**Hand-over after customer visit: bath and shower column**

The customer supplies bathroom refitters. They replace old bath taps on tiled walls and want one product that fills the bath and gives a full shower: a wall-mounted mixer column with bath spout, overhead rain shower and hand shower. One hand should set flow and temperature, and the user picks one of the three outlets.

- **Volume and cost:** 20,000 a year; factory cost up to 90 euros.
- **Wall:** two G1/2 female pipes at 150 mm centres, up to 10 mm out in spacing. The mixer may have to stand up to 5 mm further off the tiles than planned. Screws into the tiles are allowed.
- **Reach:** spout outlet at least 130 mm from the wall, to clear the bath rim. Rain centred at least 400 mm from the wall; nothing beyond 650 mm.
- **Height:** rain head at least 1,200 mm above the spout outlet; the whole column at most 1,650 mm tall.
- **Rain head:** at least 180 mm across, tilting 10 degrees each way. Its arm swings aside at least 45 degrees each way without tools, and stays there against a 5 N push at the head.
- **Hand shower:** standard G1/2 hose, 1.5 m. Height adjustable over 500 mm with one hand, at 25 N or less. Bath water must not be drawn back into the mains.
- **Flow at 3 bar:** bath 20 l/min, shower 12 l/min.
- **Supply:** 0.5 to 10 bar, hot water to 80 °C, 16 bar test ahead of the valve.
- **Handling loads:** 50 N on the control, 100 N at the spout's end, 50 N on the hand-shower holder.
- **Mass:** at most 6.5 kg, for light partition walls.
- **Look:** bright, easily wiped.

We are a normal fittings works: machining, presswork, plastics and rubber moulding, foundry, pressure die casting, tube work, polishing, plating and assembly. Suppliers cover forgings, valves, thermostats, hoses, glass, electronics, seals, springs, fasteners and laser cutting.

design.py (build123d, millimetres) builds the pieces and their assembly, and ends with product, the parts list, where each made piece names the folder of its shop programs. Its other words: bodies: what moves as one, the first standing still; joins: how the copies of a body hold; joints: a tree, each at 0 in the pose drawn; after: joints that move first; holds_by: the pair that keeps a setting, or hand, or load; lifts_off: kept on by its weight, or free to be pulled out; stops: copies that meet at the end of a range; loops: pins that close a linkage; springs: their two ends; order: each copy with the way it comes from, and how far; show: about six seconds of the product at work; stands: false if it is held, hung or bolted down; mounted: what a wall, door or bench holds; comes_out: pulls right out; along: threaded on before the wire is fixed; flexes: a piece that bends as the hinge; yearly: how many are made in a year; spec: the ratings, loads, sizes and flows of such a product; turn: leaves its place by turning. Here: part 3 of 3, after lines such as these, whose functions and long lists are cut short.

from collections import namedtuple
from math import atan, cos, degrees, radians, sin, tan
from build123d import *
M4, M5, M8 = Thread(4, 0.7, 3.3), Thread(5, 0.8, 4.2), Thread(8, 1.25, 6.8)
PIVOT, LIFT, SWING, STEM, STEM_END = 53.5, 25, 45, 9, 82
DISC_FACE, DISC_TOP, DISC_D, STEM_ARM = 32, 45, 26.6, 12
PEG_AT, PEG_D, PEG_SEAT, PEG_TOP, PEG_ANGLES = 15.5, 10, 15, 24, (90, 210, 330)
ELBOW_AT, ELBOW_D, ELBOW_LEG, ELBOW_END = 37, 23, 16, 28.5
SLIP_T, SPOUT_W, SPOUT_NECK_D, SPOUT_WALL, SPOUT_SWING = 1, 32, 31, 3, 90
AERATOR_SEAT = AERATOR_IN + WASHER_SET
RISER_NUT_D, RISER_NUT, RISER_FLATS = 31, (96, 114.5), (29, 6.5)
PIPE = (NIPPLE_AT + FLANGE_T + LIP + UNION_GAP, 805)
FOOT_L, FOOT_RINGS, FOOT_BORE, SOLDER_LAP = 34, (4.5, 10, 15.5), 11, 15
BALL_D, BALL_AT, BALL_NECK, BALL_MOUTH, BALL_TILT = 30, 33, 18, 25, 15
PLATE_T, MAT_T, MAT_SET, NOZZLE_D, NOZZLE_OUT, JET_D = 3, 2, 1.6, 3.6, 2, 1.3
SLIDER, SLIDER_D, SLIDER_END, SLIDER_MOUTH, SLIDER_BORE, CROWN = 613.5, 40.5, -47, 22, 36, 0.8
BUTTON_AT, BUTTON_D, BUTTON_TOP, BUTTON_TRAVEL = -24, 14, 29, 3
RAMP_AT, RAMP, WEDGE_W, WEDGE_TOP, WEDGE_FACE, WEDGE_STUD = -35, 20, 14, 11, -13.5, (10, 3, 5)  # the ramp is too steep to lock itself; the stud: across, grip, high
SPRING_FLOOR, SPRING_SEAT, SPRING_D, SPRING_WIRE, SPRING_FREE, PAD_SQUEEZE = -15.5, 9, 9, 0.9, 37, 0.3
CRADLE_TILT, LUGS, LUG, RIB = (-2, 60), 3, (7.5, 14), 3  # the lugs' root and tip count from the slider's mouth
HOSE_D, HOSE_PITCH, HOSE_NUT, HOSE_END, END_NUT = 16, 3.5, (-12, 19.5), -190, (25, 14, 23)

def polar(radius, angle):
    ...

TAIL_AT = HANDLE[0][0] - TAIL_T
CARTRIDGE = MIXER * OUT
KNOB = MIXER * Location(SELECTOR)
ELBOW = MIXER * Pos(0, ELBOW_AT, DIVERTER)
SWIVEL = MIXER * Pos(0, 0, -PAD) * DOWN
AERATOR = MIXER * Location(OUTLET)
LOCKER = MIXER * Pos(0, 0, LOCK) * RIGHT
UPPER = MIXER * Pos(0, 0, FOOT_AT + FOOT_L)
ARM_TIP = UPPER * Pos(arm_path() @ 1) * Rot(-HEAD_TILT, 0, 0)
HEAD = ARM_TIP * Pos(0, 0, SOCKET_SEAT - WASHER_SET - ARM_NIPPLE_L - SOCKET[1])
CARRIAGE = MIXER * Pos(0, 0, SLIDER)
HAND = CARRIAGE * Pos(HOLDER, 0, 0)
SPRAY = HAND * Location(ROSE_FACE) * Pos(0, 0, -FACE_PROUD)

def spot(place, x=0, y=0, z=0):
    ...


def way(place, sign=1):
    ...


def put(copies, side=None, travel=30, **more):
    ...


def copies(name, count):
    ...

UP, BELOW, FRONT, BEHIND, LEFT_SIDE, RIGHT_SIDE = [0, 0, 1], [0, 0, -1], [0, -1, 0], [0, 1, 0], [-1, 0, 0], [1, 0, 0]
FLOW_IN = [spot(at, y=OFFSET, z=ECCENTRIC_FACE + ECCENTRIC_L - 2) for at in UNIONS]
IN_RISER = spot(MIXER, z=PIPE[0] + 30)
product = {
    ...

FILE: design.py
    "bodies": {
        "column": ["Mixer body-1"],
        "carrier": ["Cartridge carrier-1"],
        "lever": ["Cartridge stem-1", "Lever-1", "Lever screw-1", "Lever plug-1"],
        "disc": ["Cartridge disc-1"],
        "knob": ["Selector rotor-1", "Knob-1", "Set screw-1", *copies("Knob peg", 3)],
        "spout": ["Spout-1", "Spout screw-1", "Aerator housing-1", "Aerator insert-1", "Aerator seal-1"],
        "lock": ["Lock screw-1", "Lock pin-1"],
        "arm": ["Pipe foot-1", *copies("Foot O-ring", 3), "Upper pipe-1", "Arm nipple-1", "Shower washer-1", "Ball-1"],
        "head": ["Head shell-1", "Head nut-1", "Seat ring-1", "Head mat-1", "Head plate-1"],
        "slider": ["Slider body-1", "Slider cap-1", "Slider spring-1", "Friction ring-1"],
        "brake": ["Wedge-1", "Brake pad-1", "Button-1"],
        "cradle": ["Cradle-1", "Pivot washer-1", "Pivot screw-1"],
        "hand shower": ["Hand shower body-1", "Hand shower ring-1", "Hand shower tail-1", "Hand shower mat-1", "Hand shower face-1", "Shower washer-2", "Hose cone-1"],
        "hose": ["Hose-1"],
    },

    "joins": [
        ["Lever plug-1", "Lever-1", "snap"],
        ["Check valve-1", "Hose elbow-1", "press"],  # it grips by its own O-ring, and the washer in the hose's free nut, which isn't drawn, shuts it in
        ["Lock boss-1", "Sleeve-1", "solder"], ["Bracket arm-1", "Sleeve-1", "solder"],  # silver brazed by torch
        ["Pipe foot-1", "Upper pipe-1", "solder"], ["Arm nipple-1", "Upper pipe-1", "solder"], ["Lock pin-1", "Lock screw-1", "solder"],  # lead-free soft solder, which leaves the brass hard
        ["Head plate-1", "Head shell-1", "weld"],  # all welds are ultrasonic, on unplated faces
        *[[f"Hand shower {a}-1", f"Hand shower {b}-1", "weld"] for a, b in (("tail", "body"), ("ring", "body"), ("face", "ring"))],
        ["Hose-1", "Hose cone-1", "crimp"],
        ["Slider cap-1", "Slider body-1", "glue"],  # two-part acrylic adhesive, ABS to ABS on unplated faces; it fills the lap's 0.1 to 0.15 gap
        ["Button-1", "Wedge-1", "press"],
    ],
    "joints": [
        {"name": "temperature", "type": "hinge", "on": "column", "moves": "carrier", "at": spot(CARTRIDGE, z=PIVOT), "axis": FRONT, "range": [-SWING, SWING],
         "holds_by": ["Cartridge carrier-1", "Cartridge housing-1"]},  # the cartridge has its own stops, and its discs' friction keeps both settings
        {"name": "flow", "type": "hinge", "on": "carrier", "moves": "lever", "at": spot(CARTRIDGE, z=PIVOT), "axis": LEFT_SIDE, "range": [0, LIFT],
         "holds_by": ["Cartridge stem-1", "Cartridge carrier-1"]},
        {"name": "disc", "type": "slide", "on": "carrier", "moves": "disc", "at": spot(CARTRIDGE, z=DISC_TOP), "axis": BELOW},
        {"name": "outlet", "type": "hinge", "on": "column", "moves": "knob", "at": spot(KNOB), "axis": FRONT, "holds_by": ["Selector rotor-1", "Selector shell-1"]},
        {"name": "spout", "type": "hinge", "on": "column", "moves": "spout", "at": spot(SWIVEL), "axis": UP, "range": [-SPOUT_SWING, SPOUT_SWING],
         "holds_by": ["Spout O-ring-1", "Spout-1"]},
        {"name": "lock", "type": "screw", "on": "column", "moves": "lock", "at": spot(LOCKER), "axis": RIGHT_SIDE, "pitch": M8.pitch, "range": [0, 360 * 16], "comes_out": True},
        # The upper pipe would turn all round, but the wall stops the rain head at about 80 degrees to each side
        {"name": "arm", "type": "hinge", "on": "column", "moves": "arm", "at": spot(LOCKER), "axis": UP, "after": {"lock": 360}, "holds_by": ["Lock screw-1", "Pipe foot-1"]},
        {"name": "head", "type": "ball", "on": "arm", "moves": "head", "at": spot(HEAD, z=BALL_AT), "axis": way(HEAD),
         "range": {"tilt": [-BALL_TILT, BALL_TILT], "lean": [-BALL_TILT, BALL_TILT], "turn": [-180, 180]}, "holds_by": ["Seat ring-1", "Ball-1"]},
        {"name": "slider", "type": "slide", "on": "column", "moves": "slider", "at": spot(CARRIAGE), "axis": UP,
         "range": [RISER_NUT[1] + SLIDER_D / 2 - SLIDER, PIPE[1] - SLIDER_D / 2 - SLIDER], "after": {"button": BUTTON_TRAVEL, "hose": -18}, "holds_by": ["Brake pad-1", "Lower pipe-1"]},
        {"name": "button", "type": "slide", "on": "slider", "moves": "brake", "at": spot(CARRIAGE, BUTTON_AT), "axis": [-sin(radians(RAMP)), 0, -cos(radians(RAMP))], "range": [0, BUTTON_TRAVEL]},
        {"name": "cradle", "type": "hinge", "on": "slider", "moves": "cradle", "at": spot(CARRIAGE), "axis": RIGHT_SIDE, "range": CRADLE_TILT,
         "holds_by": ["Friction ring-1", "Cradle-1"]},
        {"name": "hand shower", "type": "slide", "on": "cradle", "moves": "hand shower", "at": spot(HAND), "axis": UP, "range": [0, 30], "lifts_off": True},
        {"name": "hose", "type": "hinge", "on": "hand shower", "moves": "hose", "at": spot(HAND, z=HOSE_NUT[0]), "axis": RIGHT_SIDE, "range": [-20, 20], "flexes": "Hose-1"},
    ],
    "loops": [{"type": "slot", "between": ["disc", "lever"], "at": spot(CARTRIDGE, z=PIVOT - STEM_ARM), "axis": RIGHT_SIDE, "along": FRONT}],
    "stops": [
        *[{"joint": "flow", "at": a, "between": ["Cartridge stem-1", "Cartridge carrier-1"]} for a in (0, LIFT)],
        *[{"joint": "spout", "at": a, "between": ["Spout-1", "Mixer body-1"]} for a in (-SPOUT_SWING, SPOUT_SWING)],
        *[{"joint": "cradle", "at": a, "between": ["Cradle-1", "Slider cap-1"]} for a in CRADLE_TILT],
        {"joint": "button", "at": BUTTON_TRAVEL, "between": ["Wedge-1", "Slider body-1"]},
    ],
    "springs": [{"copy": "Slider spring-1", "from": ["slider", spot(CARRIAGE, BUTTON_AT, 0, SPRING_FLOOR)], "to": ["brake", spot(CARRIAGE, BUTTON_AT, 0, SPRING_SEAT)]}],
    "order": [
        {"group": "sleeve", "steps": [put("Sleeve-1"), put("Lock boss-1", RIGHT_SIDE), put("Bracket arm-1", BEHIND), put("Pipe O-ring-2", BELOW)]},
        {"group": "arm", "steps": [put("Upper pipe-1"), put("Pipe foot-1", BELOW), put("Arm nipple-1", way(HEAD, -1)), put(", ".join(copies("Foot O-ring", 3)), BELOW)]},
        {"group": "lock", "steps": [put("Lock screw-1"), put("Lock pin-1", UP, 15)]},
        {"group": "head", "steps": [put("Head shell-1"), put("Head mat-1", way(HEAD, -1)), put("Head plate-1", way(HEAD, -1)), put("Seat ring-1", way(HEAD)),
                                    put("Ball-1", way(HEAD)), put("Head nut-1", way(HEAD), 60), put("Shower washer-1", way(HEAD))]},
        {"group": "wedge", "steps": [put("Wedge-1"), put("Brake pad-1", RIGHT_SIDE), put("Slider spring-1", BELOW)]},
        {"group": "cradle", "steps": [put("Slider cap-1"), put("Friction ring-1", RIGHT_SIDE), put("Cradle-1", RIGHT_SIDE), put("Pivot washer-1", LEFT_SIDE), put("Pivot screw-1", LEFT_SIDE)]},
        {"group": "slider", "steps": [put("Slider body-1"), put("@wedge", RIGHT_SIDE, 70), put("Button-1", UP), put("@cradle", RIGHT_SIDE)]},
        {"group": "hand shower", "steps": [put("Hand shower body-1"), put("Hand shower tail-1", BELOW), *[put(f"Hand shower {n}-1", way(SPRAY, -1)) for n in ("ring", "mat", "face")],
                                           put("Shower washer-2", BELOW), put("Hose cone-1, Hose-1", BELOW)]},
        {"group": "riser union", "steps": [put("Riser nipple-1"), put("Riser nut-1", UP), put("Pipe O-ring-1", UP)]},
        {"group": "riser", "steps": [put("Lower pipe-1"), put("@slider", UP, 230), put("@riser union", BELOW), put("@sleeve", UP)]},
        *[{"group": f"union {k}", "steps": [put(f"Inlet nipple-{k}"), put(f"Inlet nut-{k}", FRONT), put(f"Inlet O-ring-{k}", FRONT)]} for k in (1, 2)],
        {"group": "diverter", "steps": [put("Diverter body-1"), put("Spigot O-ring-1", BELOW, 40), put("Nose O-ring-1", BELOW)]},
        {"group": "selector", "steps": [put("Selector shell-1, Selector rotor-1, Selector seal-1"), put("Selector O-ring-1", FRONT, 40)]},
        {"group": "swivel", "steps": [put("Spout connector-1"), put("Connector O-ring-2", UP), put("Spout O-ring-1, Spout O-ring-2", BELOW)]},
        {"group": "elbow connector", "steps": [put("Elbow connector-1"), put("Connector O-ring-1", FRONT), put("Elbow O-ring-1", BEHIND)]},
        {"group": "aerator", "steps": [put("Aerator housing-1"), put("Aerator insert-1", way(AERATOR)), put("Aerator seal-1", way(AERATOR))]},
        {"group": "column", "steps": [
            put("Mixer body-1"), put("@union 1", BEHIND), put("@union 2", BEHIND), put("@diverter", UP, 45), put("@swivel", BELOW),
            put("Cartridge housing-1, Cartridge carrier-1, Cartridge stem-1, Cartridge disc-1", FRONT, 40), put("Cartridge nut-1", FRONT, 40), put("Dome cap-1", FRONT),
            put("@selector", FRONT, 45), put("Diverter nut-1", FRONT, 35), put("Knob-1", FRONT), put("Set screw-1", UP, 15),
            *[put(f"Knob peg-{k + 1}", [polar(1, a)[0], 0, polar(1, a)[1]], 8) for k, a in enumerate(PEG_ANGLES)],
            put("Lever-1", FRONT), put("Lever screw-1", BELOW, 22), put("Lever plug-1", BELOW, 6),
            put("@elbow connector", BEHIND), put("Hose elbow-1", BEHIND), put("Elbow screw-1", RIGHT_SIDE, 10), put("Check valve-1", BELOW, 20),
            put("Slip washer-1", BELOW, 35), put("Spout-1", BELOW, 35), put("Spout screw-1", BEHIND, 10), put("@aerator", way(AERATOR, -1), 15),
            put("Union seal-3", UP), put("@riser", UP), put("@arm", UP, 65), put("Keeper screw-1", BEHIND, 10), put("@lock", RIGHT_SIDE, 25), put("Union seal-1, Union seal-2", BEHIND)]},
        {"group": "post", "steps": [put("Wall post-1"), put("Cover O-ring-1", FRONT, 45)]},
        # On site the eccentrics and the post go on the wall first, and mixer and riser are pushed onto all three as one.
        put("Eccentric-1, Eccentric-2"), put("Wall cover-1, Wall cover-2", FRONT, 35),
        put("@post", FRONT), put(", ".join(copies("Wall screw", 3)), FRONT, 45), put("Bracket cover-1", FRONT, 45),
        put("@column", FRONT, 45), put("Bracket screw-1", UP, 20),
        put("@head", way(HEAD, -1)), {"put": ["@hand shower"], "path": [[0, 0, 40], [40, 0, 0]]},
    ],
    "show": [
        {"move": {"flow": LIFT}, "seconds": 0.8}, {"move": {"temperature": -35}, "seconds": 0.7}, {"move": {"temperature": 0, "outlet": 120}, "seconds": 0.8},
        {"move": {"button": BUTTON_TRAVEL}, "seconds": 0.3}, {"move": {"slider": -200}, "seconds": 1}, {"move": {"button": 0, "cradle": 20, "hose": -20}, "seconds": 0.6},
        {"move": {"outlet": 240, "head.tilt": 12, "spout": 60}, "seconds": 1}, {"move": {"flow": 0}, "seconds": 0.8},
    ],
    "stands": False,
    "mounted": [*copies("Wall cover", 2), "Wall post-1", *copies("Wall screw", 3)],  # the wall's pipes hold the eccentrics; the covers, screwed on them, bear on the tiles
    "spec": {
        "size": [212, 583, 1470], "celsius": [5, 80], "use": "wet, indoor",
        "mates": [["Eccentric-1", "G1/2"], ["Eccentric-2", "G1/2"], ["Hose elbow-1", "G1/2"]],
        "loads": [{"in": "Mixer body-1", "bar": 16}, {"in": "Diverter body-1", "bar": 10}, {"joint": "flow", "newtons": 50},
                  {"joint": "spout", "newtons": 100}, {"joint": "cradle", "newtons": 50}],
        "flows": [  # to the spout, the hose and the riser, then through the riser's joints, the head and the hand shower; the bent pipe's plain bore is left out
            *[{"of": "water", "bar": 10, "in": FLOW_IN[side > 0], "out": out, "open": {"flow": LIFT, "temperature": side * SWING, "outlet": outlet}, "shut": {"flow": 0}, "bore": 4}
              for side, outlet, out in ((-1, 0, spot(AERATOR, z=AERATOR_SEAT + 2)), (1, 120, spot(ELBOW, z=5 - ELBOW_END)), (1, 240, IN_RISER))],
            {"of": "water", "bar": 10, "in": IN_RISER, "out": spot(UPPER, z=SOLDER_LAP - 5), "bore": 8},
            {"of": "water", "bar": 10, "in": spot(ARM_TIP, z=-5), "out": spot(HEAD, z=PLATE_T + 8), "bore": 8},
            {"of": "water", "bar": 10, "in": spot(HAND, z=TAIL_AT), "out": spot(SPRAY, z=PLATE_T + 8), "bore": 5},
        ],
    },
}
